**Background**

An integrator equips plants that blow-mould air ducts. It needs a robotic trimming cell that cuts openings into finished ducts, and fits each cell to one customer's site. There are three ducts in black HDPE with a 3 mm wall. They are 180 to 230 mm wide and up to 1.9 m long, and all their sizes scatter by 1%. One of them is cut near both ends.

**Goals**

- A six-axis arm with 50 kg payload and an ISO 9409-1-100-6-M8 tool flange, so that the integrator can also fit tools of its own.
- Reach of at least 1.8 m from the arm's upright axis to its wrist centre, and a full turn about that axis.
- Openings within ±5 mm across the duct.
- Ducts loaded by a standing operator, with their undersides 750 to 1,100 mm above the floor, and changed without tools or loose parts.
- Work stations that roll aside for cleaning and are then fixed again.

**Constraints**

- 50 cells a year, as a middle-priced product.
- Standing equipment within 4.5 by 4 m and 2.5 t, with no single lift over 1 t.
- 380 V three-phase, fused at 32 A, with 18.5 kW connected.
- Drives and electrics to IP54, among plastic waste that the operator must be able to clear.
- The integrator supplies an open mesh fence with a door switch. The cell must take this switch into a two-channel stop circuit.
- If a main axis runs away at full speed, the arm's structure must stop it.
- The maker is a machine builder with its own castings, machining and sheet metal. It has no gear grinder.

## Design

**What cuts, and from what height**

The fence is open mesh, which rules out a laser: that needs a light-tight enclosure and fume extraction. I choose a 3.5 kW air-cooled spindle at 18,000 rpm with an 8 mm cutter. It makes chips, so a drum vacuum with a hand wand joins the cell. Spindle and bracket weigh about 17 kg, and the rest of the 50 kg stays free for other tools.

The shoulder lies 150 mm from the upright axis (J1), the lower arm is 870 mm long, and the forearm spans √(1,016² + 170²) = 1,030 mm. Together they reach 2,050 mm.

The farthest window corner is about 1,640 mm from J1, in a duct whose roof is 1,040 mm above the floor. With the cutter upright, the wrist centre works about 680 mm above the roof, and another 200 mm higher when the tool lifts clear. An arm standing on the floor reaches only 1,480 mm at that height. On a riser that puts its foot at 435 mm it reaches 1,810 mm, so the riser stays.

The riser is a welded box of 15 mm plate. At full stretch the load and the links' estimated masses tilt it with about 3.4 kN m. That gives 3 MPa at the windows in its sides, and J2's cup in a run-away (55 kN at 222 mm) about 11 MPa, so stiffness and welding set the plate, not strength.

**Torque at full stretch**

Shoulder (J2) is the tight axis. The payload takes 50 × 9.81 × 2.075 = 1,020 N m, and the links about 1,930 N m by estimated masses. With the load's centre 200 mm beyond the flange it is 3,050 N m in all. At 141 to 1 the motor would give only 25 N m × 141 × 0.85 = 2,990 N m, so I take the same reducer at 171 to 1. That gives 3,630 N m continuously, and the reducer's rating of 3,140 N m becomes the limit. The price is speed: at 4,200 rpm J2 turns at 147°/s. The motor could now peak at 9,100 N m, so the amplifier's current limit is set to hold it to 7,500 N m.

So the wrist must stay light. Two 4 kg motors moved from the elbow to the wrist would add 8 × 9.81 × 1.12 = 88 N m, and with the load 200 mm out only about 90 N m is left. All three wrist motors therefore sit behind the elbow, and concentric shafts drive J5 and J6 through the forearm. The price is coupled wrist axes, which the controller must correct.

The 12 mm centre shaft would be 908 mm long between bearings and would whirl at about 1,800 rpm, yet J6 needs 2,660 rpm. A needle bearing at mid-span cuts the longest span to 490 mm and lifts the limit to about 6,100 rpm.

The other axes:

- **J1** carries no weight. Its 2,550 N m, 6,300 N m at peak, turns about 520 kg m² at full stretch and about 90 for its own rotor, which reaches 175°/s in 0.3 s.
- **J3** needs about 925 N m and has 1,350 N m.
- **J4 and J5** have 206 N m each. That holds 50 kg with its centre about 200 mm beyond the flange. The spindle needs about 70 N m.
- **J6** has 127 N m, which holds 50 kg at 260 mm off its axis.

J4's reducer also carries the forearm. About 800 N m tilts its bearings, which are rated 1,800 N m.

Turret and lower arm are cored ductile iron castings, the base is cast iron, and the castings from the elbow outward are A356. At 50 a year sand casting suits these hollow shapes, and the lower arm's hollow carries the elbow's cables. J2's peak torque puts about 30 MPa into the lower arm's shank (7,500 N m over 257 cm³). A folding cup puts in more, up to 12,200 N m or about 47 MPa.

The gears are 16MnCr5, hobbed or milled, case-hardened and ground only in their bores and on their journals. Without a gear grinder the teeth need generous backlash. At J1 it is 0.34 mm on a 110 mm radius behind 35 to 1, or 0.18 mm at full reach. Trimming can bear that.

**Stopping a run-away**

At full speed and full stretch, the arm and its load turn about J1 with ½ × 520 × 3.05² = 2.4 kJ. A spring limited to 55 kN would need 94 mm to take what a constant force takes in 47 mm, and would throw the arm back. I use soft steel cups that fold at about 55 kN: 55 × 47 = 2,600 J. A urethane bumper on each takes light touches. J3 has smaller cups, 24 kN over 32 mm, or 770 J against about 580 J in the forearm and its load.

A fixed stop would cost J1 its full turn. A lug on the turret therefore drags a sliding dog along a guide on the base, which lets the joint travel ±180° before the dog meets a cup.

**Holding ducts that vary by 1%**

Over 1.9 m, 1% is 19 mm, so locating both ends would jam. Each duct lies in a milled trough with 2.5 mm of room at each side, and its bend sets its place along the trough. The far duct's mouth also meets an end block, but only 250 mm from the bend, where 1% is 2.5 mm. Gates and pins stand 14 mm off and don't locate it.

On the stand that alone would leave the near duct's free end 14 mm at each side. Two tapered steel pegs on the fork therefore slide along the duct's sides as the fork shuts, and centre its mouth. They leave 231 mm between them, so the smallest mouth, 225.7 mm wide, can shift 2.7 mm. The fork itself has 0.5 mm of play at each side between its pivot blocks, which makes 3.2 mm.

Five cast aluminium covers follow the roofs at 10 mm. They swing on arms, press the duct down with thumb screws through rubber caps, and four of them have windows for the cutter. Hinged clamps, a hook and a swing bolt hold them shut, so nothing comes off.

The near nest is aluminium on pillars, and the larger ones are acetal. Table and stand are welded from 50 mm square tube with 10 mm tops. They roll on castors, are levelled on feet (four under the table, two under the stand), and are held by brackets that slide up clear of the floor.

**Cables and cabinets**

Two harnesses rise straight through the hollow J1 reducer and share its twist over at least 465 mm, or 390° per metre. One goes on through the lower arm and the hollow J3 reducer. The spindle's cable runs outside, clamped at each wrist axis with a loop between clamps. Near the ends of travel it bends tighter than its maker advises, so I treat it as a wearing part. As it carries 380 V, the controller must also keep the wrist axes short of those ends.

Controller, vacuum and cell cabinet stand in a row. Beyond the tool's full sweep of 2.74 m the row would make the cell about 5 m long. I place it closer, and the controller's keep-out zones must hold the arm off. They must be safety-rated and leave it room to stop, or a fault could drive it into live cabinets or the mesh. Controller and encoders are therefore ordered with that rating.

**Assembly and service**

The riser is welded, then its top is faced and reamed for two pins. The arm is built and wired on a stand, slung by four eyebolts and lowered on those pins. Zero notches at the joints serve for mastering. The spindle comes off with its plate on dowels, so the tool point is kept. Gear rooms have grease nipples, and folded cups unscrew.

**Check against the brief**

- **Payload, 50 kg:** not shown yet, and to be tested. At full stretch J2's reducer has 3,140 / 2,950, or 6%, in hand with the load's centre at the flange, and 3,140 / 3,050, or 3%, with it 200 mm further out. That is less than the masses' estimates can be trusted to, so the links must be weighed to check the reducer. The motor has 19% in hand even there.
- **Flange:** met, with six M8 on 100 mm, a 63 mm seat and an 8 mm pin.
- **Reach:** met, 2,050 mm.
- **Full turn:** met by the joint, ±180°. In this layout the keep-out zones allow less.
- **Openings within ±5 mm:** open on the table, where the smallest duct can shift 3.5 mm and the gears add about 0.5 mm. That leaves 1 mm for the reducers' play and the arm's bending, which must be worked out and then confirmed by a trial cut. To be tested at the stand: the fork's pegs and its own play leave the duct's free end 3.2 mm at each side, and with the gears' 0.5 mm that makes 3.7 mm. The pegs may have to push the mouth across by up to 14 mm. A trial must show that the duct bends that far without shifting in its trough, and that the fork can still be shut by hand.
- **Loading height:** met, 840 to 955 mm.
- **Changing ducts without tools or loose parts:** met. At the stand the duct's mouth must be drawn back about 3 mm, since the open fork's fingers still reach just inside it.
- **Rolling aside:** met on a flat floor. Four 200 kg castors carry the table's 720 kg, but on an uneven floor the stiff frame can rest on two at opposite corners, with about 360 kg each. It needs castors rated for at least that, which may stand taller. One setting pin would find the table again, but not its angle, so there are two, 2.1 m apart. The cutter is touched on both after each move. With the duct out and the fork open, it is touched on the stand's two locating pins as well, since the link bar's screws alone would let the stand shift by 1 mm.
- **Floor area:** met, about 3.9 by 3.4 m with the cabinet doors shut.
- **Mass:** met by estimate, 2.2 t. The heaviest lift is the table with its fixtures, at most 720 kg.
- **Supply:** 18.5 kW isn't proved. The controller's 12 kVA, the spindle's 3.5 kW at its shaft and the vacuum's 3 kW can already make 18.5 kW, without the inverter's losses and the 24 V supply. The makers' input powers must be added up, and a smaller vacuum chosen if they come to more. Controller and spindle draw 18 + 10 = 28 A. The vacuum's 6 A would exceed the fuse, so it may run only while the arm stands.
- **IP54:** to be tested for gear rooms, motors, base and cabinets. The lower arm's hollow is open and drained, and only sleeved cable passes through it. The orders for servo motors, spindle, vacuum, controller, pendant, the base's connectors, buttons and signal tower name no class yet, and must.
- **Clearing plastic waste:** missed at the stand and at the table's far end. Hose and wand reach about 2.5 m, but the stand's nest lies 3.3 m from the vacuum and the near duct's trough begins 2.9 m from it. The vacuum needs a longer hose.
- **Two-channel stop with door switch:** provided, and to be validated on site.
- **Run-away:** missed on paper at full load and full stretch. J1's rotor (5.8 kg, 45 mm radius, 3,740 rpm) adds up to 0.45 kJ to the 2.4 kJ, more than the cup's 2.6 kJ. On J2 and J3 gravity can add to it as well. At J2's 147°/s the arm, the rotor and gravity bring about 1.4 + 0.6 + 0.6 = 2.6 kJ, all that its cup takes, and on J3 it is 0.9 kJ against 0.77 kJ. The folding force itself needs a drop test. At peak torque the motors also push, with about 29 kN on J1's cup, 43 kN on J2's if its current limit fails too, and 23 kN on J3's, which all but cancels J3's 24 kN. All the cups must therefore fold at a higher force and over more length, which lengthens the guide, sets the other stops back and loads the castings more. The turret's lug must reach further out as well, or it could slip past the dog before J1's cup has folded.
- **Middle price:** not costed. Castings, drives and bought equipment must be priced for 50 cells a year before release.

One limit remains: when the lower arm swings back between table and stand, the elbow box meets the stand in the last 7°. A run-away there would strike the stand before J2's cup, so the stand must move or J2's rear stop come in by at least that much and the 12° or more over which its cup folds. The safety-rated zones must bar it as well.

**Still open**

The model that follows doesn't yet have the stronger and longer cups, with the guide, stops and lug that they need, the table's stronger castors, the vacuum's longer hose, or the change to the stand or J2's rear stop.

- Its release waits for all of these.
- The safety-rated zones and the wrist's limits alter no drawn shape, but the arm mustn't run without them. The makers' certificates for controller and encoders must still show the rating that is ordered.

design.py (build123d, millimetres) builds the pieces and their assembly, and ends with product, the parts list, where each made piece names the folder of its shop programs. Part 1 of 7:

FILE: design.py
"""Robotic trimming cell: a 50 kg six-axis arm with a milling spindle, on a riser, beside a fixture table and a wheeled stand."""

import functools
import math
from bisect import bisect
from collections import defaultdict, namedtuple
from contextlib import contextmanager
from itertools import accumulate

from build123d import *


# ---------------------------------------------------------------- axes and pose
FOOT_Z = 435  # the arm's foot above the floor
HEADING = -45  # the arm faces the table's long side
J2_X, J2_Z = 150, 565
ARM_LENGTH = 870
J4_Z = 170
FOREARM_LENGTH = 1016
FLANGE_X = 175
J2_POSE, J3_POSE, J5_POSE = -17.5, 2.5, 94  # forward from upright, above level, down from the forearm
J1_RANGE, J2_RANGE, J3_RANGE, J5_RANGE = (-180, 180), (-90, 135), (-160, 280), (-125, 125)
# J3's range counts from level, so it includes the lower arm's lean. The joint itself travels this far from square, and reaches both ends of the range with the lower arm lying flat.
J3_TRAVEL = (J3_RANGE[0] + 90, J3_RANGE[1] - 90)
OVERRUN = 2  # from the end of a range to its stop, degrees

# ---------------------------------------------------------------- shop sizes
DRAFT = 1.2  # of sand castings, degrees
STOCK = 4  # on machined faces of castings
LEAD = 0.5  # lead-in chamfer
PLAY = 0.04  # off a spigot or shaft that slips into its seat
TIGHT = 0.05  # on a pipe, sleeve or bush that is pressed into its seat
SNUG = 0.03  # on a ground pin that is pressed into its seat, and off the seat of a drawn cup
RING_FIT, RING_PLAY = 0.015, 0.01  # a ball bearing has one ring pressed against a shoulder, and the other slips into place
PITCH = {3: 0.5, 4: 0.7, 5: 0.8, 6: 1, 8: 1.25, 10: 1.5, 12: 1.75, 16: 2, 20: 2.5, 22: 1, 25: 1.5}
CLEAR = {3: 3.4, 4: 4.5, 5: 5.5, 6: 6.6, 8: 9, 10: 11, 12: 13.5, 16: 17.5, 20: 22}
HEAD = {3: 5.5, 4: 7, 5: 8.5, 6: 10, 8: 13, 10: 16, 12: 18, 16: 24, 20: 30}
SOCKET = {3: 2.5, 4: 3, 5: 4, 6: 5, 8: 6, 10: 8, 12: 10, 16: 14, 20: 17}
ON = (Align.CENTER, Align.CENTER, Align.MIN)
UNDER = (Align.CENTER, Align.CENTER, Align.MAX)


# ---------------------------------------------------------------- features
def point(side, level, spot=(0, 0)):
    """The point at level along the side's axis; spot holds its other two coordinates, in order."""
    xyz = list(spot)
    xyz.insert("XYZ".index(side[1]), level)
    return Vector(*xyz)


def sense(side):
    return 1 if side[0] == "+" else -1


def polar(radius, angle, centre=(0, 0)):
    return centre[0] + radius * math.cos(math.radians(angle)), centre[1] + radius * math.sin(math.radians(angle))


def at(side, level, spot=(0, 0), turn=0):
    """A place on a face that looks toward side: z points out of the face."""
    return Plane(point(side, level, spot), point(side, 0, polar(1, turn)), point(side, sense(side))).location


def ring(circle, count, centre=(0, 0), turn=0):
    return [polar(circle / 2, turn + (k + 0.5) * 360 / count, centre) for k in range(count)]


def grid(wide, high, centre=(0, 0)):
    return [(centre[0] + i * wide / 2, centre[1] + j * high / 2) for i, j in ((-1, -1), (1, -1), (1, 1), (-1, 1))]


def shifted(spots, by):
    return [(x + by[0], y + by[1]) for x, y in spots]


def mirrored(half):
    return [*half, *[(-x, *rest) for x, *rest in half[::-1]]]


def swung(spots, angle, centre=(0, 0)):
    return [polar(math.hypot(x, y), math.degrees(math.atan2(y, x)) + angle, centre) for x, y in spots]


# A machined feature on the face at level that looks toward side. "face" clears a circle d across down to the level and "flat" an outline with corners of radius d;
# "bore", "seat" (a fit, with its lead-in), "drill", "ream" and "tap" go depth into the face, and "sink" is a countersink.
Cut = namedtuple("Cut", "kind side level spots d depth through", defaults=(False,))
CENTRE = [(0, 0)]


def machine(*cuts):
    """Takes the features out of the part that is being built."""
    for cut in cuts:
        if cut.kind == "flat":
            add(prism(cut.side, cut.spots, cut.level, cut.level + sense(cut.side) * cut.depth, cut.d), mode=Mode.SUBTRACT)
            continue
        r, deep = cut.d / 2, -cut.depth
        if cut.kind == "face":
            outline = [(0, 0), (r, 0), (r, cut.depth), (0, cut.depth)]
        elif cut.kind == "seat":
            outline = [(0, 0), (r + LEAD, 0), (r, -LEAD), (r, deep), (0, deep)]
        elif cut.kind == "sink":
            outline = [(0, 0), (r, 0), (0, -r)]
        elif cut.kind == "bore" or cut.through:
            outline = [(0, 0), (r, 0), (r, deep), (0, deep)]
        else:
            core, end = drilled(cut)
            outline = [(0, 0), (r, 0), (r, deep), *([(core / 2, deep), (core / 2, -end)] if core < cut.d else []), (0, -end - 0.3 * core)]
        with Locations(*[at(cut.side, cut.level, spot) for spot in cut.spots]):
            add(spun(outline), mode=Mode.SUBTRACT)


def drilled(cut):
    """Size and full depth of the drill that a blind hole starts with."""
    if cut.kind == "tap":
        return round(cut.d - PITCH[cut.d] + 0.001, 1), cut.depth + 2.5 * PITCH[cut.d]
    return (cut.d - (0.2 if cut.d <= 13 else 0.5), cut.depth + 1) if cut.kind == "ream" else (cut.d, cut.depth)


def passage(tap, grip):
    """The clearance holes in the piece, grip thick, that lies on these tapped holes."""
    return Cut("drill", tap.side, tap.level + sense(tap.side) * grip, tap.spots, CLEAR[tap.d], grip, True)


def zero_mark(side, level, spot, depth=8):
    """A notch in a rim. Two of them face each other across each joint at its zero, which finds the motor's turn; the encoder gives the rest."""
    return Cut("bore", side, level, [spot], 3, depth)


def spun(outline, side="+Z", spot=(0, 0)):
    """An outline of (radius, level) revolved about an axis."""
    with BuildPart() as solid:
        with BuildSketch(Plane(point(side, 0, spot), point(side, 0, (1, 0)), point(side, 0, (1, 0)).cross(point(side, 1)))):
            Polygon(*outline, align=None)
        revolve(axis=Axis(point(side, 0, spot), point(side, 1)))
    return solid.part


def sleeve(bore, outside, z0, z1):
    return spun([(bore / 2, z0), (outside / 2, z0), (outside / 2, z1), (bore / 2, z1)])


def outline_face(side, outline, level, radius=0):
    """A corner with a third number has that radius in place of the common one."""
    corners = [point(side, level, spot[:2]) for spot in outline]
    face = Face(Wire.make_polygon(corners))
    if face.normal_at().dot(point(side, sense(side))) < 0:
        face = Face(Wire.make_polygon(corners[::-1]))
    radii = [spot[2] if len(spot) > 2 else radius for spot in outline]
    for r in sorted(set(radii) - {0}):
        face = face.fillet_2d(r, [v for v in face.vertices() if any(r == size and (Vector(v) - corner).length < 0.001 for size, corner in zip(radii, corners))])
    return face


def prism(side, outline, start, end, radius=0, taper=0, edge=0):
    """An outline with rounded corners, extruded from level start to level end, where its edge may be rounded."""
    way = ("+" if end > start else "-") + side[1]
    with BuildPart() as solid:
        extrude(outline_face(way, outline, start, radius), abs(end - start), taper=taper)
        if edge:
            fillet(solid.faces().sort_by(Axis((0, 0, 0), point(way, sense(way))))[-1].edges(), edge)
    return solid.part


def drafted(side, outline, low, parting, high, radius, edge=0):
    """A cast block that leans in from its parting both ways."""
    return prism(side, outline, parting, low, radius, DRAFT, edge) + prism(side, outline, parting, high, radius, DRAFT, edge)


def brick(x0, x1, y0, y1, z0, z1):
    return Solid.make_box(x1 - x0, y1 - y0, z1 - z0, Plane((x0, y0, z0)))


def stepped(start, *steps, bore=False):
    """A turned contour of (radius, z) from start through steps of (diameter, end), with a lead-in on every outer corner."""
    way, contour = -1 if bore else 1, []
    for k, (d, end) in enumerate(steps):
        r, z = d / 2, steps[k - 1][1] if k else start
        before, after = (way * (r - steps[i][0] / 2) if 0 <= i < len(steps) else 9 for i in (k - 1, k + 1))
        contour += [(r - way * (LEAD if before > 0.8 else before), z), (r, z + LEAD)] if before > 0 else [(r, z)]
        contour += [(r, end - LEAD), (r - way * (LEAD if after > 0.8 else after), end)] if after > 0 else [(r, end)]
    return [p for k, p in enumerate(contour) if not k or math.dist(p, contour[k - 1]) > 0.001]


# A turned piece: its outside and its bore, both from below, and grooves of (diameter, from, to), outside and in the bore.
Round = namedtuple("Round", "outside inside grooves recesses", defaults=((), (), ()))


def turned(piece):
    ends = [(0, piece.outside[0][1]), (0, piece.outside[-1][1])]
    inside = ends if not piece.inside else piece.inside if piece.inside[0][0] else [ends[0], *piece.inside]
    add(spun([*piece.outside, *inside[::-1]]))
    for d, z0, z1 in piece.grooves:
        add(sleeve(d, d + 6, z0, z1), mode=Mode.SUBTRACT)
    for d, z0, z1 in piece.recesses:
        add(sleeve(0, d, z0, z1), mode=Mode.SUBTRACT)


# DIN 6885 keys: width, height, length, depth in the shaft
Key = namedtuple("Key", "wide high long sunk")
KEY_3, KEY_4, KEY_5, KEY_6, KEY_8 = Key(3, 3, 18, 1.8), Key(4, 4, 16, 2.5), Key(5, 5, 20, 3), Key(6, 6, 16, 3.5), Key(8, 7, 28, 4)
CHEEK_KEY, J5_KEY = KEY_5._replace(long=16), KEY_6._replace(long=14)


def keyseat(key, d, z):
    """The key's bed in a shaft of diameter d, on its +x side."""
    with BuildSketch(Plane((d / 2 - key.sunk, 0, z), (0, 0, 1), (1, 0, 0)), mode=Mode.PRIVATE) as slot:
        SlotOverall(key.long, key.wide)
    extrude(slot.sketch, key.high, mode=Mode.SUBTRACT)


def keyway_top(key, d):
    return d / 2 - key.sunk + key.high + 0.2


def keyway(key, d, z0, z1):
    add(brick(0, keyway_top(key, d), -key.wide / 2, key.wide / 2, z0, z1), mode=Mode.SUBTRACT)


def backlash(module, teeth):
    """What comes off each tooth: its share of the least backlash of ISO/TR 10064-2 and of the fits, and room for the gear to grow and go oval in the quench.
    The flanks stay as cut and hardened, for want of a gear grinder"""
    return round(0.05 + 0.00085 * module * teeth, 2)


def flank(module, teeth, thinned, top, count=6):
    """One side of a 20 degree involute tooth gap, from root to top: (radius, angle from the gap's middle)."""
    pitch = module * teeth / 2
    base, root = pitch * math.cos(math.radians(20)), pitch - 1.25 * module
    involute = lambda r: math.tan(math.acos(min(base / r, 1))) - math.acos(min(base / r, 1))
    start = max(base, root)
    radii = [root] * (root < base) + [start + (top - start) * (k / (count - 1)) ** 1.5 for k in range(count)]
    return [(r, math.degrees((math.pi * module / 4 + thinned / 2) / pitch - involute(pitch) + involute(r))) for r in radii]


def tooth_gap(module, teeth, thinned):
    """The gap between two teeth, about +x."""
    side = flank(module, teeth, thinned, module * (teeth / 2 + 1.15))
    left, right = ([Vector(*polar(r, way * a)) for r, a in side] for way in (1, -1))
    edges = [Edge.make_spline(left[-6:]), Edge.make_spline(right[-6:]), Edge.make_line(left[-1], right[-1]), Edge.make_line(left[0], right[0])]
    edges += [Edge.make_line(*foot[:2]) for foot in (left, right) if len(foot) > 6]
    return Face(Wire(edges))


def tooth_gaps(module, teeth, thinned, addendum=1.15):
    """All that lies outside the teeth, with a tooth on +x."""
    side, edges = flank(module, teeth, thinned, module * (teeth / 2 + addendum)), []
    flanks = [[Vector(*polar(r, (k + 0.5) * 360 / teeth + way * a)) for r, a in side] for k in range(teeth) for way in (-1, 1)]
    for k, points in enumerate(flanks):
        end = 0 if k % 2 else -1
        edges += [Edge.make_spline(points[-6:]), Edge.make_line(flanks[k - 1][end], points[end])] + [Edge.make_line(*points[:2])] * (len(points) > 6)
    return Face(Wire.make_circle(module * (teeth / 2 + 2)), [Wire(edges)])


# A spur gear: its blank, the teeth from z0 to z1 with a tooth on +x, and its key and bore.
Spur = namedtuple("Spur", "blank module teeth z0 z1 key bore cuts", defaults=(None, 0, ()))


def tip(module, teeth):
    return module * (teeth + 2)


def spur_gear(gear):
    with BuildPart() as part:
        turned(gear.blank)
        if gear.key:
            keyway(gear.key, gear.bore, gear.blank.outside[0][1], gear.blank.outside[-1][1])
        machine(*gear.cuts)
        extrude(Pos(0, 0, gear.z0) * tooth_gaps(gear.module, gear.teeth, backlash(gear.module, gear.teeth)), gear.z1 - gear.z0, dir=(0, 0, 1), mode=Mode.SUBTRACT)
    return part.part


# A sliding involute spline with a gear's teeth, centred on its flanks, with a tooth of the shaft on +x. Its diameters: the neck for the hob's run-out, and the socket's bore.
Splines = namedtuple("Splines", "module teeth neck bore")
SPLINE_PLAY = 0.05


def spline_teeth(spline, z0, z1):
    extrude(Pos(0, 0, z0) * tooth_gaps(spline.module, spline.teeth, SPLINE_PLAY), z1 - z0, dir=(0, 0, 1), mode=Mode.SUBTRACT)


def spline_section(spline):
    """The section of the socket, and of the broach that cuts it."""
    return (Face(Wire.make_circle(spline.module * (spline.teeth / 2 + 1.5))) - tooth_gaps(spline.module, spline.teeth, 0, 1.25)).faces()[0]


def spline_socket(spline, z0, z1):
    extrude(Pos(0, 0, z0) * spline_section(spline), z1 - z0, dir=(0, 0, 1), mode=Mode.SUBTRACT)


def section(x, y0, y1, z0, z1, n, mid, slope):
    """The outline across X at x: y0 to y1 wide at height mid, z0 to z1 high, n for how full it is. Both halves lean in from mid by slope."""
    y, half, edges = (y0 + y1) / 2, (y1 - y0) / 2, []
    for high in (z1 - mid, z0 - mid):
        lean = min(slope * abs(high), 0.6 * half)
        turns = [k * math.pi / 400 for k in range(401)]
        rise = [abs(math.sin(t)) ** (2 / n) if 0 < k < 400 else 0 for k, t in enumerate(turns)]
        fine = [Vector(x, y + (half - lean * r) * math.copysign(abs(math.cos(t)) ** (2 / n), math.cos(t)), mid + high * r) for t, r in zip(turns, rise)]
        run = [0, *accumulate((b - a).length for a, b in zip(fine, fine[1:]))]
        spots = [(bisect(run, s := run[-1] * k / 16) - 1, s) for k in range(1, 16)]
        points = [fine[0], *(fine[i] + (fine[i + 1] - fine[i]) * ((s - run[i]) / (run[i + 1] - run[i])) for i, s in spots), fine[-1]]
        ways = [Vector(0, -lean, way * high).normalized() * (run[-1] / 16) for way in (1, -1)]
        edges.append(Edge.make_spline(points, ways, parameters=list(range(17)), scale=False))
    return Wire(edges)


def even(rows, count=16):
    """Rows at even steps, on curves that pass through the given ones and never overshoot them."""
    steps = [b[0] - a[0] for a, b in zip(rows, rows[1:])]
    rates = [[(v - u) / h for u, v in zip(a, b)] for a, b, h in zip(rows, rows[1:], steps)]
    slopes = [rates[0], *([2 * p * q / (p + q) if p * q > 0 else 0 for p, q in zip(a, b)] for a, b in zip(rates, rates[1:])), rates[-1]]
    out = []
    for i in range(count):
        s, k = i * sum(steps) / (count - 1), 0
        while k < len(steps) - 1 and s > steps[k]:
            s, k = s - steps[k], k + 1
        t, h = s / steps[k], steps[k]
        out.append([(1 + 2 * t) * (1 - t) ** 2 * a + t * (1 - t) ** 2 * h * p + t * t * (3 - 2 * t) * b + t * t * (t - 1) * h * q for a, b, p, q in zip(rows[k], rows[k + 1], slopes[k], slopes[k + 1])])
    return out


def flowing(rows, plane):
    """A smooth solid along the plane's X through rows of (x, y0, y1, z0, z1, fullness, parting)."""
    return Solid.make_loft([plane * section(*row, math.tan(math.radians(2.5))) for row in even(rows)])


# A bent strip: the corners of its middle line, seen along side, from level low to high; the inner radius of its bends.
Strip = namedtuple("Strip", "side line low high thick radius cuts", defaults=((),))


def bent(strip):
    """Adds the bent strip to the part that is being built."""
    line = [Vector(*p) for p in strip.line]
    ways = [(b - a).normalized() for a, b in zip(line, line[1:])]
    lift = lambda v: point(strip.side, strip.low, (v.X, v.Y))
    across = lambda w: Vector(-w.Y, w.X)
    edges, ends = [], []
    for half in (strip.thick / 2, -strip.thick / 2):
        last = first = line[0] + across(ways[0]) * half
        for corner, a, b in zip(line[1:], ways, ways[1:]):
            hand, r = math.copysign(1, a.cross(b).Z), strip.radius + strip.thick / 2
            back = r * math.tan(math.radians(a.get_angle(b)) / 2)
            centre = corner - a * back + across(a) * hand * r
            start, end = corner - a * back + across(a) * half, corner + b * back + across(b) * half
            edges += [Edge.make_line(lift(last), lift(start)), Edge.make_three_point_arc(lift(start), lift(centre + (corner - centre).normalized() * (r - hand * half)), lift(end))]
            last = end
        ends.append((first, line[-1] + across(ways[-1]) * half))
        edges.append(Edge.make_line(lift(last), lift(ends[-1][1])))
    edges += [Edge.make_line(lift(p), lift(q)) for p, q in zip(*ends)]
    extrude(Face(Wire(edges)), strip.high - strip.low, dir=point(strip.side, 1))
    machine(*strip.cuts)


def bent_part(strip):
    with BuildPart() as part:
        bent(strip)
    return part.part


# A flat plate on z = 0: outline, corner radius, windows of (outline, corner radius), and holes.
Plate = namedtuple("Plate", "outline thick radius windows cuts", defaults=(0, (), ()))


def holes(kind, spots, d, thick):
    """Holes through a plate that lies on z = 0."""
    return Cut(kind, "+Z", thick, spots, d, thick, True)


def oblong(x0, x1, y0, y1):
    return [(x0, y0), (x1, y0), (x1, y1), (x0, y1)]


def plate_part(plate, deburred=False):
    """deburred: the edges of a plate too big to tumble are broken with a file."""
    with BuildPart() as part:
        extrude(outline_face("+Z", plate.outline, 0, plate.radius), plate.thick)
        if deburred:
            chamfer(part.edges().filter_by(Plane.XY), 0.3)
        for outline, radius in plate.windows:
            extrude(outline_face("+Z", outline, 0, radius), plate.thick, mode=Mode.SUBTRACT)
        machine(*plate.cuts)
    return part.part


def turned_part(piece, *cuts):
    with BuildPart() as part:
        turned(piece)
        machine(*cuts)
    return part.part


def hexagon(across):
    return ring(across / math.cos(math.radians(30)), 6, turn=30)


# ---------------------------------------------------------------- standard parts
def cap_screw(d, length):
    """ISO 4762"""
    with BuildPart() as screw:
        add(spun([(0, -length), (d / 2 - 0.5, -length), (d / 2, 0.5 - length), (d / 2, 0), (HEAD[d] / 2, 0), (HEAD[d] / 2, 0.9 * d), (HEAD[d] / 2 - 0.1 * d, d), (0, d)]))
        add(prism("+Z", hexagon(SOCKET[d]), 0.45 * d, d), mode=Mode.SUBTRACT)
    return screw.part


def make_countersunk_screw():
    """ISO 10642 M6 x 20"""
    with BuildPart() as screw:
        add(spun([(0, -20), (2.5, -20), (3, -19.5), (3, -3.72), (6.2, -0.52), (6.2, 0), (0, 0)]))
        add(prism("+Z", hexagon(4), -2.5, 0), mode=Mode.SUBTRACT)
    return screw.part


def set_screw(d, length):
    """ISO 4026"""
    with BuildPart() as screw:
        turned(Round(stepped(-length, (d, 0))))
        add(prism("+Z", hexagon(d / 2), -0.45 * length, 0), mode=Mode.SUBTRACT)
    return screw.part


def nut(d, across, high):
    """ISO 4032"""
    with BuildPart() as part:
        add(prism("+Z", hexagon(across), 0, high))
        Hole(d / 2)
    return part.part


def dowel(d, length):
    """ISO 2338 m6"""
    return turned_part(Round(stepped(0, (d + 0.01, length))))


def washer(bore, outside, thick):
    return sleeve(bore, outside, 0, thick)


def ball_track(bore, outside, wide, play=0):
    """The band that the balls fill, down into the grooves of both rings; its end play is about four times the radial."""
    return sleeve(bore + 0.24 * (outside - bore) - play, outside - 0.2 * (outside - bore) + play, 0.3 * wide - 2 * play, 0.7 * wide + 2 * play)


def bearing_inner(bore, outside, wide):
    return sleeve(bore, bore + 0.32 * (outside - bore), 0, wide) - ball_track(bore, outside, wide, 0.04)


def bearing_outer(bore, outside, wide):
    return sleeve(outside - 0.28 * (outside - bore), outside, 0, wide) - ball_track(bore, outside, wide, 0.04)


def bearing_ball(bore, outside, wide):
    """Balls, cage and seals"""
    return sleeve(bore + 0.32 * (outside - bore) + 0.04, outside - 0.28 * (outside - bore) - 0.04, 0.3, wide - 0.3) + ball_track(bore, outside, wide)


def circlip(groove, outside, thick):
    """DIN 471"""
    with BuildPart() as clip:
        with BuildSketch():
            Circle(outside / 2)
            Circle(groove / 2, mode=Mode.SUBTRACT)
            Rectangle(outside, groove / 6, align=(Align.MAX, Align.CENTER), mode=Mode.SUBTRACT)
        extrude(amount=thick)
    return clip.part


def bore_circlip(groove, inside, thick):
    """DIN 472"""
    return circlip(inside, groove, thick)


def spring_pin(d, length):
    """ISO 8752"""
    with BuildPart() as pin:
        turned(Round(stepped(-length, (d, 0)), [(0.3 * d, -length), (0.3 * d, 0)]))
        add(brick(-0.06 * d, 0.06 * d, 0, d, -length, 0), mode=Mode.SUBTRACT)
    return pin.part


def parallel_key(key):
    with BuildPart() as part:
        with BuildSketch(Plane((0, 0, 0), (0, 0, 1), (1, 0, 0))):
            SlotOverall(key.long, key.wide)
        extrude(amount=key.high)
    return part.part


def shaft_seal(bore, outside, wide):
    """The air side lies on z = 0."""
    r, room = bore / 2, (outside - bore) / 2
    case = [(0.93, 0), (1, 0.1), (1, 0.9), (0.93, 1), (0.76, 1), (0.72, 0.95), (0.72, 0.28)]
    lip = [(0.3, 0.28), (0.25, 0.42), (0.3, 0.56), (0.4, 0.66), (0.36, 0.88), (0.23, 0.95), (0, 0.72), (0.205, 0.28), (0.22, 0)]
    return spun([*[(r + a * room, b * wide) for a, b in case], *[(r + a * wide, b * wide) for a, b in lip]])


def make_grease_nipple():
    with BuildPart() as nipple:
        add(spun([(0, -5.5), (3, -5.5), (3, 3), (2.2, 5.5), (3.25, 7.5), (2.2, 10.5), (0, 10.5)]))
        add(prism("+Z", hexagon(7), 0, 3))
    return nipple.part


CLIP_LEG = 2


def clip_eye(d):
    """Where the bundle lies in a P-clip whose screw is at the origin."""
    return -(d / 2 + 9), 0, d / 2 + 3


def p_clip(d):
    x, _, z = clip_eye(d)
    with BuildPart() as clip:
        with BuildSketch(Plane.XZ):
            Polygon(*oblong(x, 7.5, 0, CLIP_LEG), align=None)
            with Locations((x, z)):
                Circle(z - 0.1)
                Circle(d / 2, mode=Mode.SUBTRACT)
        extrude(amount=7.5, both=True)
        Hole(3.2)
    return clip.part


# ---------------------------------------------------------------- servo motors
# The flange lies on z = 0 with the shaft up; stack, brake and tail are the depths at which stator, brake and encoder end; the sockets look along +x, the small motor's down.
Motor = namedtuple("Motor", "side flange pilot circle screw stack brake tail shaft collar reach key draw rotor power")
BIG = Motor(170, 18, 114.3, 200, 12, 150, 198, 238, 28, 6, 40, KEY_8, 10, 90, 23)
MID = Motor(130, 14, 110, 145, 8, 118, 152, 188, 22, 5, 25, KEY_6, 8, 68, 23)
SMALL = Motor(80, 8, 70, 90, 6, 105, 140, 170, 14, 4, 28, KEY_5, 5, 42, 17)
MOTOR_CORD, GLAND_DEEP, GLAND_WIDE = 1.5, 1.15, 2.1  # O-rings under the flanges


def sealed_seat(side, level, spots, pilot, depth):
    """The bore for a pilot, behind a gland in which the flange squeezes an O-ring."""
    return Cut("bore", side, level, spots, pilot + 2 * GLAND_WIDE, GLAND_DEEP), Cut("seat", side, level - sense(side) * GLAND_DEEP, spots, pilot, depth - GLAND_DEEP)


def flange_o_ring(pilot):
    with BuildPart() as part, Locations((0, 0, GLAND_DEEP / 2)):
        Torus((pilot + MOTOR_CORD) / 2, MOTOR_CORD / 2)
    return part.part


def motor_outline(motor, z):
    """The body's section: a square with its corners cut back for the flange screws."""
    half, cut = motor.side / 2, (motor.circle / 2 - HEAD[motor.screw] / 2 - 1) * math.sqrt(2) - motor.side / 2
    return outline_face("-Z", [(half, cut), (cut, half), (-cut, half), (-half, cut), (-half, -cut), (-cut, -half), (cut, -half), (half, -cut)], z, 3)


def motor_sockets(motor):
    """The mouths of the power and encoder sockets; the small motor has them on its tail."""
    if motor is SMALL:
        return at("-Z", -motor.tail - 10, (17, 0)), at("-Z", -motor.tail - 10, (-17, 0))
    return at("+X", motor.side / 2 + 12, (0, 22 - motor.stack)), at("+X", 57, (0, -(motor.brake + motor.tail) / 2 + 8))


def motor_bearing(motor):
    return sleeve(motor.shaft + 4.04, 2 * motor.shaft + 6, 0, 8)


def motor_bearing_levels(motor):
    return -motor.flange - 4, -motor.stack - 10


def motor_bearing_seats(motor):
    for z in motor_bearing_levels(motor):
        add(sleeve(0, 2 * motor.shaft + 6.04, z - 0.2, z + 8.2), mode=Mode.SUBTRACT)


def motor_stator(motor):
    with BuildPart() as stator:
        with BuildSketch():
            Rectangle(motor.side, motor.side)
            Circle(motor.circle / 2 + 1.15 * motor.screw, mode=Mode.INTERSECT)
        extrude(amount=-motor.flange)
        extrude(motor_outline(motor, -motor.flange), motor.stack - motor.flange)
        add(spun([(0, 0), *stepped(-1, (motor.pilot - PLAY, motor.collar - 0.5))[1:], (0, motor.collar - 0.5)]))
        machine(Cut("drill", "+Z", 0, ring(motor.circle, 4), CLEAR[motor.screw], motor.flange, True))
        Hole(motor.shaft / 2 + 2.5)
        motor_bearing_seats(motor)
        machine(Cut("bore", "-Z", -motor.stack, CENTRE, motor.rotor + 2, motor.stack - motor.flange - 6))
        if motor is not SMALL:
            with Locations(motor_sockets(motor)[0]):
                Cylinder(motor.power / 2, 14, align=UNDER)
    return stator.part


def motor_rotor(motor):
    journal = motor.shaft + 4
    with BuildPart() as rotor:
        turned(Round(stepped(-motor.brake - 12, (10, 1 - motor.brake), (journal, 1 - motor.stack), (motor.rotor, -motor.flange - 6.2), (journal, motor.collar), (motor.shaft - PLAY, motor.reach))))
        keyseat(motor.key, motor.shaft, (motor.collar + motor.reach) / 2)
        machine(Cut("bore", "+Z", motor.reach, CENTRE, motor.draw, 2.5 * motor.draw))
    return rotor.part


def motor_brake(motor):
    with BuildPart() as brake:
        extrude(motor_outline(motor, -motor.stack), motor.brake - motor.stack)
        chamfer(brake.faces().sort_by(Axis.Z)[0].edges(), 2)
        Hole(motor.shaft / 2 + 2.5, 300)
        motor_bearing_seats(motor)
    return brake.part


def motor_encoder(motor):
    r = min(45, motor.side / 2 - 4)
    with BuildPart() as encoder:
        add(spun([(5.1, -motor.brake), (r, -motor.brake), (r, 5 - motor.tail), (r - 5, -motor.tail), (0, -motor.tail), (0, -motor.brake - 13), (5.1, -motor.brake - 13)]))
        power, signal = motor_sockets(motor)
        with Locations(signal):
            Cylinder(6, 14, align=UNDER)
        if motor is SMALL:
            with Locations(power):
                Cylinder(motor.power / 2, 14, align=UNDER)
    return encoder.part


# ---------------------------------------------------------------- cycloidal reducers
# The case seats on z = 0 and the carrier's face looks up, at out. flange: (diameter, from, to); body: (diameter, from, to);
# bearing (two of them, angular-contact) and seal: (bore, outside, width); case and carrier screws: (circle, count, size); shaft: the input's turned steps; room: the carrier's bore round it.
Reducer = namedtuple("Reducer", "flange body out face bearing seal case_screws carrier_screws room shaft marks")
J3_MOTOR_WAY, J5_REAR, J5_SHAFT = 187.5, -42, 20
J2_MOUTH = -42  # stands 2 clear of the motor's collar
J1_RV = Reducer((350, 0, 25), (290, -30, 44), 70, 250, (232, 267, 18), (240, 270, 12), (322, 16, 12), (200, 12, 16), 110,
                Round(stepped(-38, (110 - PLAY, 60)), stepped(-38, (74, 60), bore=True)), [zero_mark("+Z", 57, (0, 140))])
J2_RV = Reducer((325, 0, 25), (276, -25, 54), 80, 245, (222, 254, 20), (230, 260, 12), (304, 16, 12), (190, 12, 16), 44, Round(stepped(J2_MOUTH, (44 - PLAY, 70))), [])
J3_RV = Reducer((250, 0, 18), (204, -22, 28), 48, 176, (160, 186, 12), (170, 190, 8), (230, 12, 10), (140, 8, 12), 84,
                Round(stepped(-31, (84 - PLAY, 40)), stepped(-31, (54, 40), bore=True)), [zero_mark("+Z", 18, polar(125, J3_MOTOR_WAY))])
J4_RV = Reducer((196, 0, 14), (160, -20, 44), 58, 148, (118, 150, 18), (130, 150, 7), (180, 12, 6), (98, 12, 8), 66,
                Round(stepped(-60, (66 - PLAY, 50)), stepped(-60, (33, 50), bore=True)), [zero_mark("+Z", 52, (0, 80))])
J5_RV = Reducer((174, -18, 0), (136, -35.5, 14), 24, 108, (105, 125, 12), (105, 125, 6), (158, 12, 6), (90, 8, 6), 28,
                Round(stepped(-36, (28 - PLAY, 25.5), (J5_SHAFT - PLAY, 40))), [zero_mark("-Z", J5_REAR, (-68, 0))])
J6_RV = Reducer((140, 0, 16), (110, 0, 34), 45, 100, (78, 97, 8), (90, 102, 5), (124, 12, 6), (78, 8, 6), 24,
                Round(stepped(-11.5, (10 - PLAY, 14), (24 - PLAY, 40))), [zero_mark("+Z", 40, (-55, 0))])
J6_CASE_SPOTS = [polar(J6_RV.case_screws[0] / 2, quarter + a) for quarter in (0, 90, 180, 270) for a in (30, 60)]
J1_INPUT = Cut("bore", "-Z", -38, ring(92, 6), 6, 14)
J3_INPUT = Cut("bore", "-Z", -31, ring(69, 6), 5, 12)
J4_INPUT = Cut("bore", "-Z", -60, ring(54, 6), 4, 12)
J5_INPUT = Cut("bore", "+Z", 40, CENTRE, 6, 14)
J6_INPUT = Cut("bore", "-Z", -11.5, CENTRE, 4, 10)
J5_CAP_TAPS = Cut("bore", "-Z", J5_REAR, ring(60, 4), 4, 10)
J5_SPIGOT, J6_SPIGOT, J5_KEY_Z, J6_KEY_Z = 72, 104, 33, 3.5
CORD, GROOVE_DEEP, GROOVE_WIDE = 2.5, 2, 3.4  # O-rings on the pilots


def case_mouth(reducer):
    """The case ends here, in the collar that holds the output seal."""
    return reducer.body[2] + 0.5 + reducer.seal[2]


def o_ring_level(reducer):
    return 6 if reducer is J5_RV else -6


def reducer_o_ring(reducer):
    with BuildPart() as part, Locations((0, 0, o_ring_level(reducer))):
        Torus((reducer.body[0] + CORD) / 2 - GROOVE_DEEP, CORD / 2)
    return part.part


def reducer_case(reducer):
    (flange, f0, f1), (d, low, high), (circle, count, size) = reducer.flange, reducer.body, reducer.case_screws
    (bore, outside, wide), seal, mouth = reducer.bearing, reducer.seal[1], case_mouth(reducer)
    start, pilot = (-3.5, J6_SPIGOT) if reducer is J6_RV else (J5_REAR if reducer is J5_RV else low, d)
    nose = [(d - PLAY, high), (seal + 10, mouth)] if seal + 12 < d else [(d - PLAY, mouth)]
    with BuildPart() as case:
        turned(Round(stepped(start, (pilot - PLAY, f0), (flange, f1), *nose),
                     [(outside / 2, start), (outside / 2, low + wide), (bore / 2 + 1, low + wide), (bore / 2 + 1, high - wide), (outside / 2, high - wide), (outside / 2, mouth)]))
        machine(Cut("bore", "+Z", mouth, CENTRE, seal, mouth - high), Cut("drill", "+Z", f1, J6_CASE_SPOTS if reducer is J6_RV else ring(circle, count), CLEAR[size], f1 - f0, True), *reducer.marks)
        if reducer is not J6_RV:
            add(sleeve(d - 2 * GROOVE_DEEP, d + 2, *[o_ring_level(reducer) + way * GROOVE_WIDE / 2 for way in (-1, 1)]), mode=Mode.SUBTRACT)
    return case.part


def reducer_bearing(reducer):
    bore, outside, wide = reducer.bearing
    return sleeve(bore + 0.06, outside, 0, wide)


def carrier_taps(reducer):
    circle, count, size = reducer.carrier_screws
    return Cut("bore", "+Z", reducer.out, ring(circle, count), size, reducer.out - reducer.body[2] - 1)


def input_collar(reducer, play=0):
    """The bearing that locates the input in the carrier."""
    z = reducer.body[2] - 16
    return sleeve(reducer.room - 2, reducer.room + 12 + play, z - play, z + 10 + play)


THROUGH_BOLTED = (J4_RV, J5_RV)  # their screws come through the carrier from behind


def carrier_rear(reducer):
    return J5_REAR if reducer is J5_RV else reducer.body[1] + (reducer is J6_RV)


def carrier_grip(reducer):
    return reducer.out - carrier_rear(reducer) - reducer.carrier_screws[2] - 2


def reducer_carrier(reducer):
    rear, taps, grip = carrier_rear(reducer), carrier_taps(reducer), carrier_grip(reducer)
    with BuildPart() as carrier:
        turned(Round(stepped(rear, (reducer.bearing[0], reducer.body[2] + 0.2), (reducer.seal[0], case_mouth(reducer) + 0.5), (reducer.face - PLAY, reducer.out))))
        if reducer is J5_RV:
            turned(Round(stepped(reducer.out - 1, (J5_SPIGOT - PLAY, reducer.out + 1.5))))
            machine(J5_CAP_TAPS)
        if reducer in THROUGH_BOLTED:
            machine(Cut("bore", "-Z", rear, taps.spots, HEAD[taps.d] + 1, taps.d + 2), Cut("drill", "-Z", reducer.out - grip, taps.spots, CLEAR[taps.d], grip, True))
        else:
            machine(taps)
        machine(Cut("bore", "-Z", rear, CENTRE, reducer.room + 0.04, 41 if reducer is J6_RV else 200))  # the J6 carrier is closed toward the tool
        add(input_collar(reducer, 0.05), mode=Mode.SUBTRACT)
    return carrier.part


def reducer_input(reducer):
    with BuildPart() as shaft:
        turned(reducer.shaft)
        add(input_collar(reducer))
        if reducer is J2_RV:
            machine(Cut("seat", "-Z", J2_MOUTH, CENTRE, BIG.shaft, 34))
            keyway(BIG.key, BIG.shaft, J2_MOUTH, J2_MOUTH + 34)
        elif reducer is J5_RV:
            keyseat(J5_KEY._replace(long=J5_KEY.long + 6), J5_SHAFT, J5_KEY_Z + 3)  # runs out at the end
            machine(J5_INPUT)
        elif reducer is J6_RV:
            keyseat(KEY_3, 10, J6_KEY_Z)
            machine(J6_INPUT)
        else:
            machine(J1_INPUT if reducer is J1_RV else J3_INPUT if reducer is J3_RV else J4_INPUT)
    return shaft.part


# ---------------------------------------------------------------- base: z up from the foot, x forward
BASE_TOP, BASE_RIM, BASE_ROOF, BASE_CEILING, FOOT_THICK, BASE_REAR = 165, 168, 150, 133, 28, -275
BASE_FOOT = grid(540, 550)
BASE_BODY = [(BASE_REAR - STOCK - 1.5, -215), (120, -215), (215, -120), (215, 120), (120, 215), (BASE_REAR - STOCK - 1.5, 215)]
BASE_ROOM = [(-258, -201), (114, -201), (201, -114), (201, 114), (114, 201), (-258, 201)]
FOOT_SPOTS = grid(480, 490)
CONNECTOR_Z = 84
BASE_WINDOW = grid(330, 76, (0, CONNECTOR_Z))
BASE_POST_TAPS = Cut("tap", "-Z", 131.5, [(-150, -45), (-150, 45)], 8, 12.5)
BASE_TOOLING = Cut("drill", "+Z", FOOT_THICK + 3, [*grid(200, 500, (-40, 0)), *grid(70, 500, (-40, 0))], 6.5, 36, True)
CONNECTOR_TAPS = Cut("tap", "-X", BASE_REAR, [*grid(360, 98, (0, CONNECTOR_Z)), *grid(120, 98, (0, CONNECTOR_Z))], 6, 10)
BATTERY_AT, BATTERY_LEAD = (90, 0), (22, 0)  # on the connector plate
BATTERY_TAPS = holes("tap", [(BATTERY_AT[0], y) for y in (-47, 47)], 4, 4)
BATTERY_RELIEF = Cut("drill", "-X", BASE_REAR, [(y, CONNECTOR_Z + z) for y, z in BATTERY_TAPS.spots], 5, 3)  # room for the screws' tips
BASE_EARTH = Cut("tap", "+Z", FOOT_THICK, [(-204, 256), (130, 256)], 6, 11)
FOOT_SEATS = Cut("seat", "-Z", 0, [(185, -250), (185, 250)], 20, FOOT_THICK + 3, True)  # for a round and a flattened locating pin, which are watched through them
LIFTING_TAPS = Cut("tap", "+Z", FOOT_THICK, [(x, way * y) for x, y in ((240, 185), (-107, 250)) for way in (1, -1)], 16, FOOT_THICK, True)  # for the four eyebolts by which the arm is slung
GLAND_TAPS = Cut("tap", "-Z", BASE_CEILING, [(0, -59), (0, 59)], 8, 13)
# Each hard stop of J1 and J2 is a soft steel cup with a urethane bumper. The bumper takes a touch; in a run-away the cup folds at about 55 kN over 47 mm, takes 2600 J, and is then renewed
CUP_D, CUP_BORE, CUP_LONG, CUP_FLOOR, CUP_STUD, CUP_STROKE, BUMPER_THICK = 25, 19, 80, 5, 12, 47, 6
STOP_LONG = CUP_LONG + BUMPER_THICK
# The J1 stop: a lug on the turret drags a dog along a guide on the base until the dog meets a bumper, which allows a little more than one turn. Two dowels take the blow
STOP_AT, STOP_SEAT, J1_LUG_WIDE = (-220, 0), 154, 50
DOG_FOOT, DOG_NECK, DOG_SHOULDER, DOG_HIGH, DOG_TRAVEL = (40, 80), (28, 50), 36, 86, 58
GUIDE_END = DOG_TRAVEL + DOG_FOOT[1] / 2 + STOP_LONG
GUIDE_SIZE, GUIDE_HIGH, GUIDE_GRIP, GUIDE_POCKET_R, GUIDE_SLOT_R = (92, 2 * (GUIDE_END + 18)), 50, 36, 6.5, 10.5
GUIDE_SPOTS = [*grid(66, 100), *grid(66, 320)]
GUIDE_TAPS = Cut("tap", "+Z", STOP_SEAT, shifted(GUIDE_SPOTS, STOP_AT), 10, 16)
GUIDE_DOWELS = Cut("ream", "-Z", 0, [(33, 105), (-33, -105)], 16, GUIDE_HIGH, True)  # reamed through guide and base together
STOP_DOWELS = Cut("ream", "+Z", STOP_SEAT, shifted(GUIDE_DOWELS.spots, STOP_AT), GUIDE_DOWELS.d, 15)
FOOT_HOLES = Cut("drill", "+Z", FOOT_THICK, FOOT_SPOTS, CLEAR[20], FOOT_THICK, True)
BASE_CUTS = [
    Cut("flat", "-Z", 0, grid(600, 600), 0, STOCK + 1),
    Cut("flat", "-X", BASE_REAR, oblong(-230, 230, -10, 170), 0, 10),
    Cut("face", "+Z", BASE_RIM, CENTRE, 290, 2 * STOCK),
    Cut("seat", "+Z", BASE_RIM, CENTRE, J1_RV.face, BASE_RIM - BASE_TOP),
    Cut("seat", "+Z", BASE_TOP, CENTRE, 78, 8),  # cable pipe
    Cut("bore", "+Z", BASE_TOP, CENTRE, 68, 40),
    Cut("face", "+Z", FOOT_THICK, FOOT_SPOTS + BASE_EARTH.spots + LIFTING_TAPS.spots, 42, STOCK),
    Cut("face", "-Z", BASE_CEILING, CENTRE, 234, STOCK),
    Cut("drill", "+Z", BASE_TOP, carrier_taps(J1_RV).spots, CLEAR[16], 32, True),
    Cut("face", "-Z", BASE_POST_TAPS.level, BASE_POST_TAPS.spots, 24, 3), BASE_POST_TAPS, CONNECTOR_TAPS, BATTERY_RELIEF, BASE_EARTH,
    Cut("flat", "+Z", STOP_SEAT, grid(GUIDE_SIZE[0] + 30, GUIDE_SIZE[1] + 30, STOP_AT), 0, STOCK), GUIDE_TAPS, STOP_DOWELS, FOOT_SEATS, GLAND_TAPS, zero_mark("+Z", BASE_RIM, (0, -133)),
]


@functools.cache
def base_casting():
    with BuildPart() as base:
        add(prism("+Z", BASE_FOOT, -STOCK, FOOT_THICK + 3, 30, DRAFT, 4))
        add(prism("+Z", BASE_BODY, -STOCK, BASE_ROOF, 20, DRAFT, 8))
        for x in (-170, 90):  # ribs from the body to the foot
            add(prism("+Z", oblong(x - 11, x + 11, -262, 262), 20, 135, 6, DRAFT, 3))
        add(spun([(0, 140), (138, 140), (132, BASE_RIM + STOCK), (0, BASE_RIM + STOCK)]))
        add(prism("+Z", grid(GUIDE_SIZE[0] + 6, GUIDE_SIZE[1] + 6, STOP_AT), 140, STOP_SEAT + STOCK, 10, 3))
        add(prism("+Z", BASE_ROOM, -STOCK, 130, 16, 1.6, 8), mode=Mode.SUBTRACT)
    return base.part


def make_base():
    with BuildPart() as base:
        add(base_casting())
        machine(*BASE_CUTS, BASE_TOOLING, FOOT_HOLES, LIFTING_TAPS)
        add(prism("-X", BASE_WINDOW, BASE_REAR, BASE_REAR + 24, 12), mode=Mode.SUBTRACT)
    return base.part


GUIDE_POCKET, GUIDE_SLOT = grid(DOG_FOOT[0] + 0.5, 2 * GUIDE_END), grid(DOG_NECK[0] + 1, 2 * (DOG_TRAVEL + CUP_STROKE + GUIDE_SLOT_R) + DOG_NECK[1])
GUIDE_CUTS = [Cut("bore", "+Z", GUIDE_HIGH, GUIDE_SPOTS, 17.5, GUIDE_HIGH - GUIDE_GRIP), Cut("drill", "-Z", 0, GUIDE_SPOTS, CLEAR[10], GUIDE_GRIP, True), GUIDE_DOWELS]
GUIDE_CUP_TAPS = [Cut("tap", side, sense(side) * GUIDE_SIZE[1] / 2, [(0, DOG_SHOULDER / 2)], 8, GUIDE_SIZE[1] / 2 - GUIDE_END, True) for side in ("-Y", "+Y")]


def make_dog_guide():
    with BuildPart() as guide:
        extrude(outline_face("+Z", grid(*GUIDE_SIZE), 0, 6), GUIDE_HIGH)
        extrude(outline_face("+Z", GUIDE_POCKET, 0, GUIDE_POCKET_R), DOG_SHOULDER + 0.3, mode=Mode.SUBTRACT)
        extrude(outline_face("+Z", GUIDE_SLOT, 0, GUIDE_SLOT_R), GUIDE_HIGH, mode=Mode.SUBTRACT)
        machine(*GUIDE_CUTS, *GUIDE_CUP_TAPS)
    return guide.part


def make_stop_dog():
    with BuildPart() as dog:
        extrude(outline_face("+Z", grid(*DOG_FOOT), 0, 3), DOG_SHOULDER)
        extrude(outline_face("+Z", grid(*DOG_NECK), 0, 3), DOG_HIGH)
    return dog.part


def crush_cup(d, bore, long):
    return Round([(3.2, -CUP_STUD), (4, 0.8 - CUP_STUD), (4, 0), *stepped(0, (d, long))], [(0, CUP_FLOOR), (bore / 2, CUP_FLOOR), *stepped(0, (bore, long), bore=True)[2:]], [(6.4, -2.5, 0)])


def bumper(d, bore):
    return Round(stepped(-8, (bore + 2 * TIGHT, 0), (d, BUMPER_THICK)))


CRUSH_CUP = crush_cup(CUP_D, CUP_BORE, CUP_LONG)


def make_crush_cup():
    return turned_part(CRUSH_CUP)


def make_bumper():
    return turned_part(bumper(CUP_D, CUP_BORE))


# The cable pipes. The free end has the cone of DIN 3760 over which the lip seal goes on, and a bell mouth snaps into a groove in the bore
BELL_DEEP, BEAD_HIGH, BEAD_LONG = 15, 0.35, 3


def cable_pipe(collar, outside, bore, long, *bell_ends):
    """bell_ends: for each bell mouth, its end of the pipe and the way into the bore."""
    grooves = [(bore + 2 * BEAD_HIGH + 0.2, *sorted(end + way * depth for depth in (BELL_DEEP - BEAD_LONG - 0.05, BELL_DEEP + 0.1))) for end, way in bell_ends]
    return Round([*stepped(0, (collar + TIGHT, 8), (outside, long))[:-2], (outside / 2, long - 6), (outside / 2 - 2.2, long)], stepped(0, (bore, long), bore=True), recesses=grooves)


J1_PIPE_LONG, J3_PIPE_LONG = 168, 120
J1_PIPE = cable_pipe(78, 70, 61, J1_PIPE_LONG, (J1_PIPE_LONG, -1))
J3_PIPE = cable_pipe(58, 50, 42, J3_PIPE_LONG, (0, 1), (J3_PIPE_LONG, -1))


def make_j1_pipe():
    return turned_part(J1_PIPE)


def make_j3_pipe():
    return turned_part(J3_PIPE)


def bell_mouth(bore, seat, flange, high):
    """An acetal bush that keeps the harness off a pipe's edge; its flange lies above z = 0, and a bead at its tip holds it, hot or cold."""
    r, flare, bead = bore / 2, (flange - bore) / 2 - 1.5, seat / 2 + BEAD_HIGH
    return Round([(seat / 2 - 0.4, -BELL_DEEP), (bead, 2 - BELL_DEEP), (bead, 0), *stepped(0, (flange, high))],
                 [(r + 1, -BELL_DEEP), (r, 3 - BELL_DEEP), (r, -3), (r + 0.15 * flare, 0.4 * high), (r + 0.5 * flare, 0.78 * high), (r + flare, high)], [(seat, BEAD_LONG - BELL_DEEP, 0)])


J1_BELL, J3_BELL = bell_mouth(55, 61, 68, 12), bell_mouth(36, 42, 48, 13)  # a new seal passes over their flanges
# Under the J1 pipe a split gland on two posts grips both harnesses and closes the base; it holds up the sleeve that lines the casting's bore
POST_HEX, HOOD_POST, DECK_POST, CABLE_POST, ELBOW_POST = 14, 298, 45, 70, 158
GLAND_HIGH, GLAND_EAR, GLAND_RECESS, GLAND_Z = 14, 6, 2, BASE_CEILING - DECK_POST
GLAND_WAYS = {"gland right": (0, -13), "gland left": (0, 13)}
J1_SLEEVE = Round(stepped(0.2 - DECK_POST - GLAND_RECESS, (77.6, 0), (67.6, 23.5)), stepped(0.2 - DECK_POST - GLAND_RECESS, (58, 23.5), bore=True))


def make_base_gland():
    with BuildPart() as gland:
        Cylinder(50, GLAND_HIGH, align=ON)
        with BuildSketch():
            SlotCenterPoint((0, 0), GLAND_TAPS.spots[0], 18)
        extrude(amount=GLAND_EAR)
        machine(Cut("bore", "-Z", 0, CENTRE, 78, GLAND_RECESS), holes("drill", GLAND_TAPS.spots, CLEAR[6], GLAND_EAR), holes("drill", list(GLAND_WAYS.values()), 20, GLAND_HIGH))
    return gland.part


def make_j1_sleeve():
    return turned_part(J1_SLEEVE)


def make_j1_bell_mouth():
    return turned_part(J1_BELL)


def make_j3_bell_mouth():
    return turned_part(J3_BELL)


# The connector plate and the encoder junction board behind it
BOARD_SIZE, BOARD_AT, BOARD_LIFT = (130, 60), (95, 0), 8
BOARD_HOLES = grid(120, 50)
INLETS = [(-20, 0), (-80, 0), (-138, 0)]  # J3 to J6 power, J1 and J2 power, signals
CONNECTOR_PLATE = Plate(grid(380, 118), 4, 8, (), (
    holes("drill", [(x, z - CONNECTOR_Z) for x, z in CONNECTOR_TAPS.spots], CLEAR[6], 4), holes("drill", INLETS, 36.5, 4),
    holes("tap", [spot for inlet in INLETS for spot in grid(42, 42, inlet)], 4, 4), holes("tap", grid(120, 50, BOARD_AT), 3, 4), BATTERY_TAPS, holes("drill", [BATTERY_LEAD], 10, 4)))


def make_connector_plate():
    return plate_part(CONNECTOR_PLATE)


def make_junction_board():
    return plate_part(Plate(grid(*BOARD_SIZE), 1.6, 0, (), [holes("drill", BOARD_HOLES, 3.2, 1.6)]))


def make_board_standoff():
    with BuildPart() as standoff:
        add(prism("+Z", hexagon(5.5), 0, BOARD_LIFT))
        Cylinder(1.5, 4, align=UNDER)
        machine(Cut("bore", "+Z", BOARD_LIFT, CENTRE, 3, 6))
    return standoff.part


def make_battery_box():
    """Three D cells keep the encoders' counts; the leads leave through a spout."""
    with BuildPart() as holder:
        add(prism("+Z", grid(152, 76, BATTERY_AT), 4, 44, 6, 0, 3))
        add(prism("+Z", grid(20, 108, BATTERY_AT), 4, 8, 5))
        add(spun([(0, -3), (4.8, -3), (4.8, 4), (0, 4)], "+Z", BATTERY_LEAD))
        machine(passage(BATTERY_TAPS, 4))
    return holder.part

def make_inlet():
    with BuildPart() as inlet:
        add(prism("+Z", grid(52, 52), 0, 4, 5))
        add(spun([(0, -10), (18, -10), (18, 4), (20, 4), (20, 26), (0, 26)]))
        machine(holes("drill", grid(42, 42), CLEAR[4], 4))
    return inlet.part


# ---------------------------------------------------------------- turret: the base's coordinates at J1 = 0
J1_SEAT, DECK, J2_MOTOR_Y, J2_SEAT, RING_Y, WEB_Y = 235, 325, 70, 120, 145, 112
J2_AT = (J2_X, J2_Z)
J1_MODULE, J1_TEETH, J1_MOTOR_WAY = 2.5, (24, 88), 230
J1_MOTOR_AT = polar(J1_MODULE * sum(J1_TEETH) / 2, J1_MOTOR_WAY)
DRUM = [(0, 205), (195, 205), (195, 238), (184, 250), (184, 340), (0, 340)]
DRUM_ENDS = oblong(-260, 260, 212, DECK + 9)  # its top and bottom lean in from the parting
J1_MOTOR_SHELF = [(-222, 350), (-222, 292), (-170, 272), (40, 272), (40, 350)]
J1_MOTOR_PAD = [(-216, 0), (-213, -108), (-92, -232), (-68, -232), (36, -128), (36, 0), (-100, 60), (-180, 45)]
SHOULDER_WEB = [(-98, 275), (-108, 628), (-20, 645), J2_AT, (316, 482), (244, 310), (218, 275)]
SHOULDER_RING = [(0, 66), (185, 66), (183, RING_Y - 4), (179, RING_Y), (158, RING_Y), (157, J2_SEAT + STOCK), (133, J2_SEAT + STOCK), (132, 97), (0, 97)]
CABLE_WINDOW = (0, 382)
STOP_LUG = oblong(58, 100, 196, 292)  # on the lower arm
J1_LUG = [(180, 214), (234, 214), (234, 248), (180, 275)]
# The J2 stops: two abutments cast on the web, each with a crush cup that the lug meets squarely. Of each: the lug's face, its way and the cup's distance along the arm, and J2 there
J2_STOPS = [(STOP_LUG[1][0], 1, 214, J2_RANGE[1] + OVERRUN), (STOP_LUG[0][0], -1, 222, J2_RANGE[0] - OVERRUN)]
CUP_Y = 132


def by_stop(stop, spots):
    """Where spots of (before the abutment's face, outward from the cup's axis) lie on the turret."""
    face, way, along, angle = stop
    on_arm = [(face + way * (STOP_LONG - before), along + outward) for before, outward in spots]
    return [polar(math.hypot(x, z), math.degrees(math.atan2(z, x)) - angle, J2_AT) for x, z in on_arm]


def cup_seat(stop):
    """On the abutment's face; z runs along the cup."""
    seat, ahead = (point("+Y", CUP_Y, spot) for spot in by_stop(stop, [(0, 0), (1, 0)]))
    return Plane(seat, (0, 1, 0), ahead - seat)


CUP_TAP = Cut("tap", "+Z", 0, CENTRE, 8, 14)
CUP_FACES = [Cut("flat", "+Y", WEB_Y + 5, by_stop(stop, oblong(0, 26, -33, 33)), 10.5, 30) for stop in J2_STOPS]
J1_CASE_TAPS = Cut("tap", "-Z", J1_SEAT, ring(*J1_RV.case_screws[:2]), 12, 23)
J2_CASE_TAPS = Cut("tap", "+Y", J2_SEAT, ring(*J2_RV.case_screws[:2], J2_AT), 12, 23)
J1_MOTOR_TAPS = Cut("tap", "+Z", DECK, ring(BIG.circle, 4, J1_MOTOR_AT, J1_MOTOR_WAY), 12, 15)
J2_MOTOR_TAPS = Cut("tap", "-Y", J2_MOTOR_Y, ring(BIG.circle, 4, J2_AT), 12, 15)
HOOD_POST_TAPS = Cut("tap", "-Y", J2_MOTOR_Y, [(-50, 582), (205, 445), (205, 362)], 8, 15)
TWIST_POST_TAPS = Cut("tap", "-Y", J2_MOTOR_Y, [(-19, 560), (19, 580)], 8, 15)  # their clips hold both harnesses over the J1 axis, under the hood's roof
DECK_POST_TAP = Cut("tap", "+Z", DECK, [(118, -78)], 8, 15)
LOOP_BAR_TAPS = Cut("tap", "+Y", WEB_Y, [(-60, 372), (-60, 398)], 6, 14)
# Each gear room has a grease nipple, and a plugged outlet that is opened while it is filled
J1_PORTS = Cut("tap", "+Z", DECK, [(118, 10), (-112, 26)], 6, 8)
J2_PORTS = Cut("tap", "-Y", J2_MOTOR_Y, [polar(118, way, J2_AT) for way in (90, 0)], 6, 8)
SHOULDER_TAPS = Cut("tap", "-Y", J2_MOTOR_Y, [(J2_X + x, 670) for x in (-45, 45)], 8, 11)  # for the user's equipment
J1_KNOCK_OUTS = Cut("drill", "+Z", DECK + 10, [polar(J1_RV.case_screws[0] / 2, way) for way in (0, 135, 157.5, 180, 292.5, 315)], 8, 106, True)  # for pushing the reducer out
J2_KNOCK_OUTS = Cut("drill", "-Y", 66, ring(J2_RV.case_screws[0], 8, J2_AT), 6.5, 58, True)
KNOCK_OUT_TAPS = Cut("tap", "-Y", 66, [J2_KNOCK_OUTS.spots[k] for k in (-1, 0, 1, 2)], 8, 13)  # screws close those outside the hood
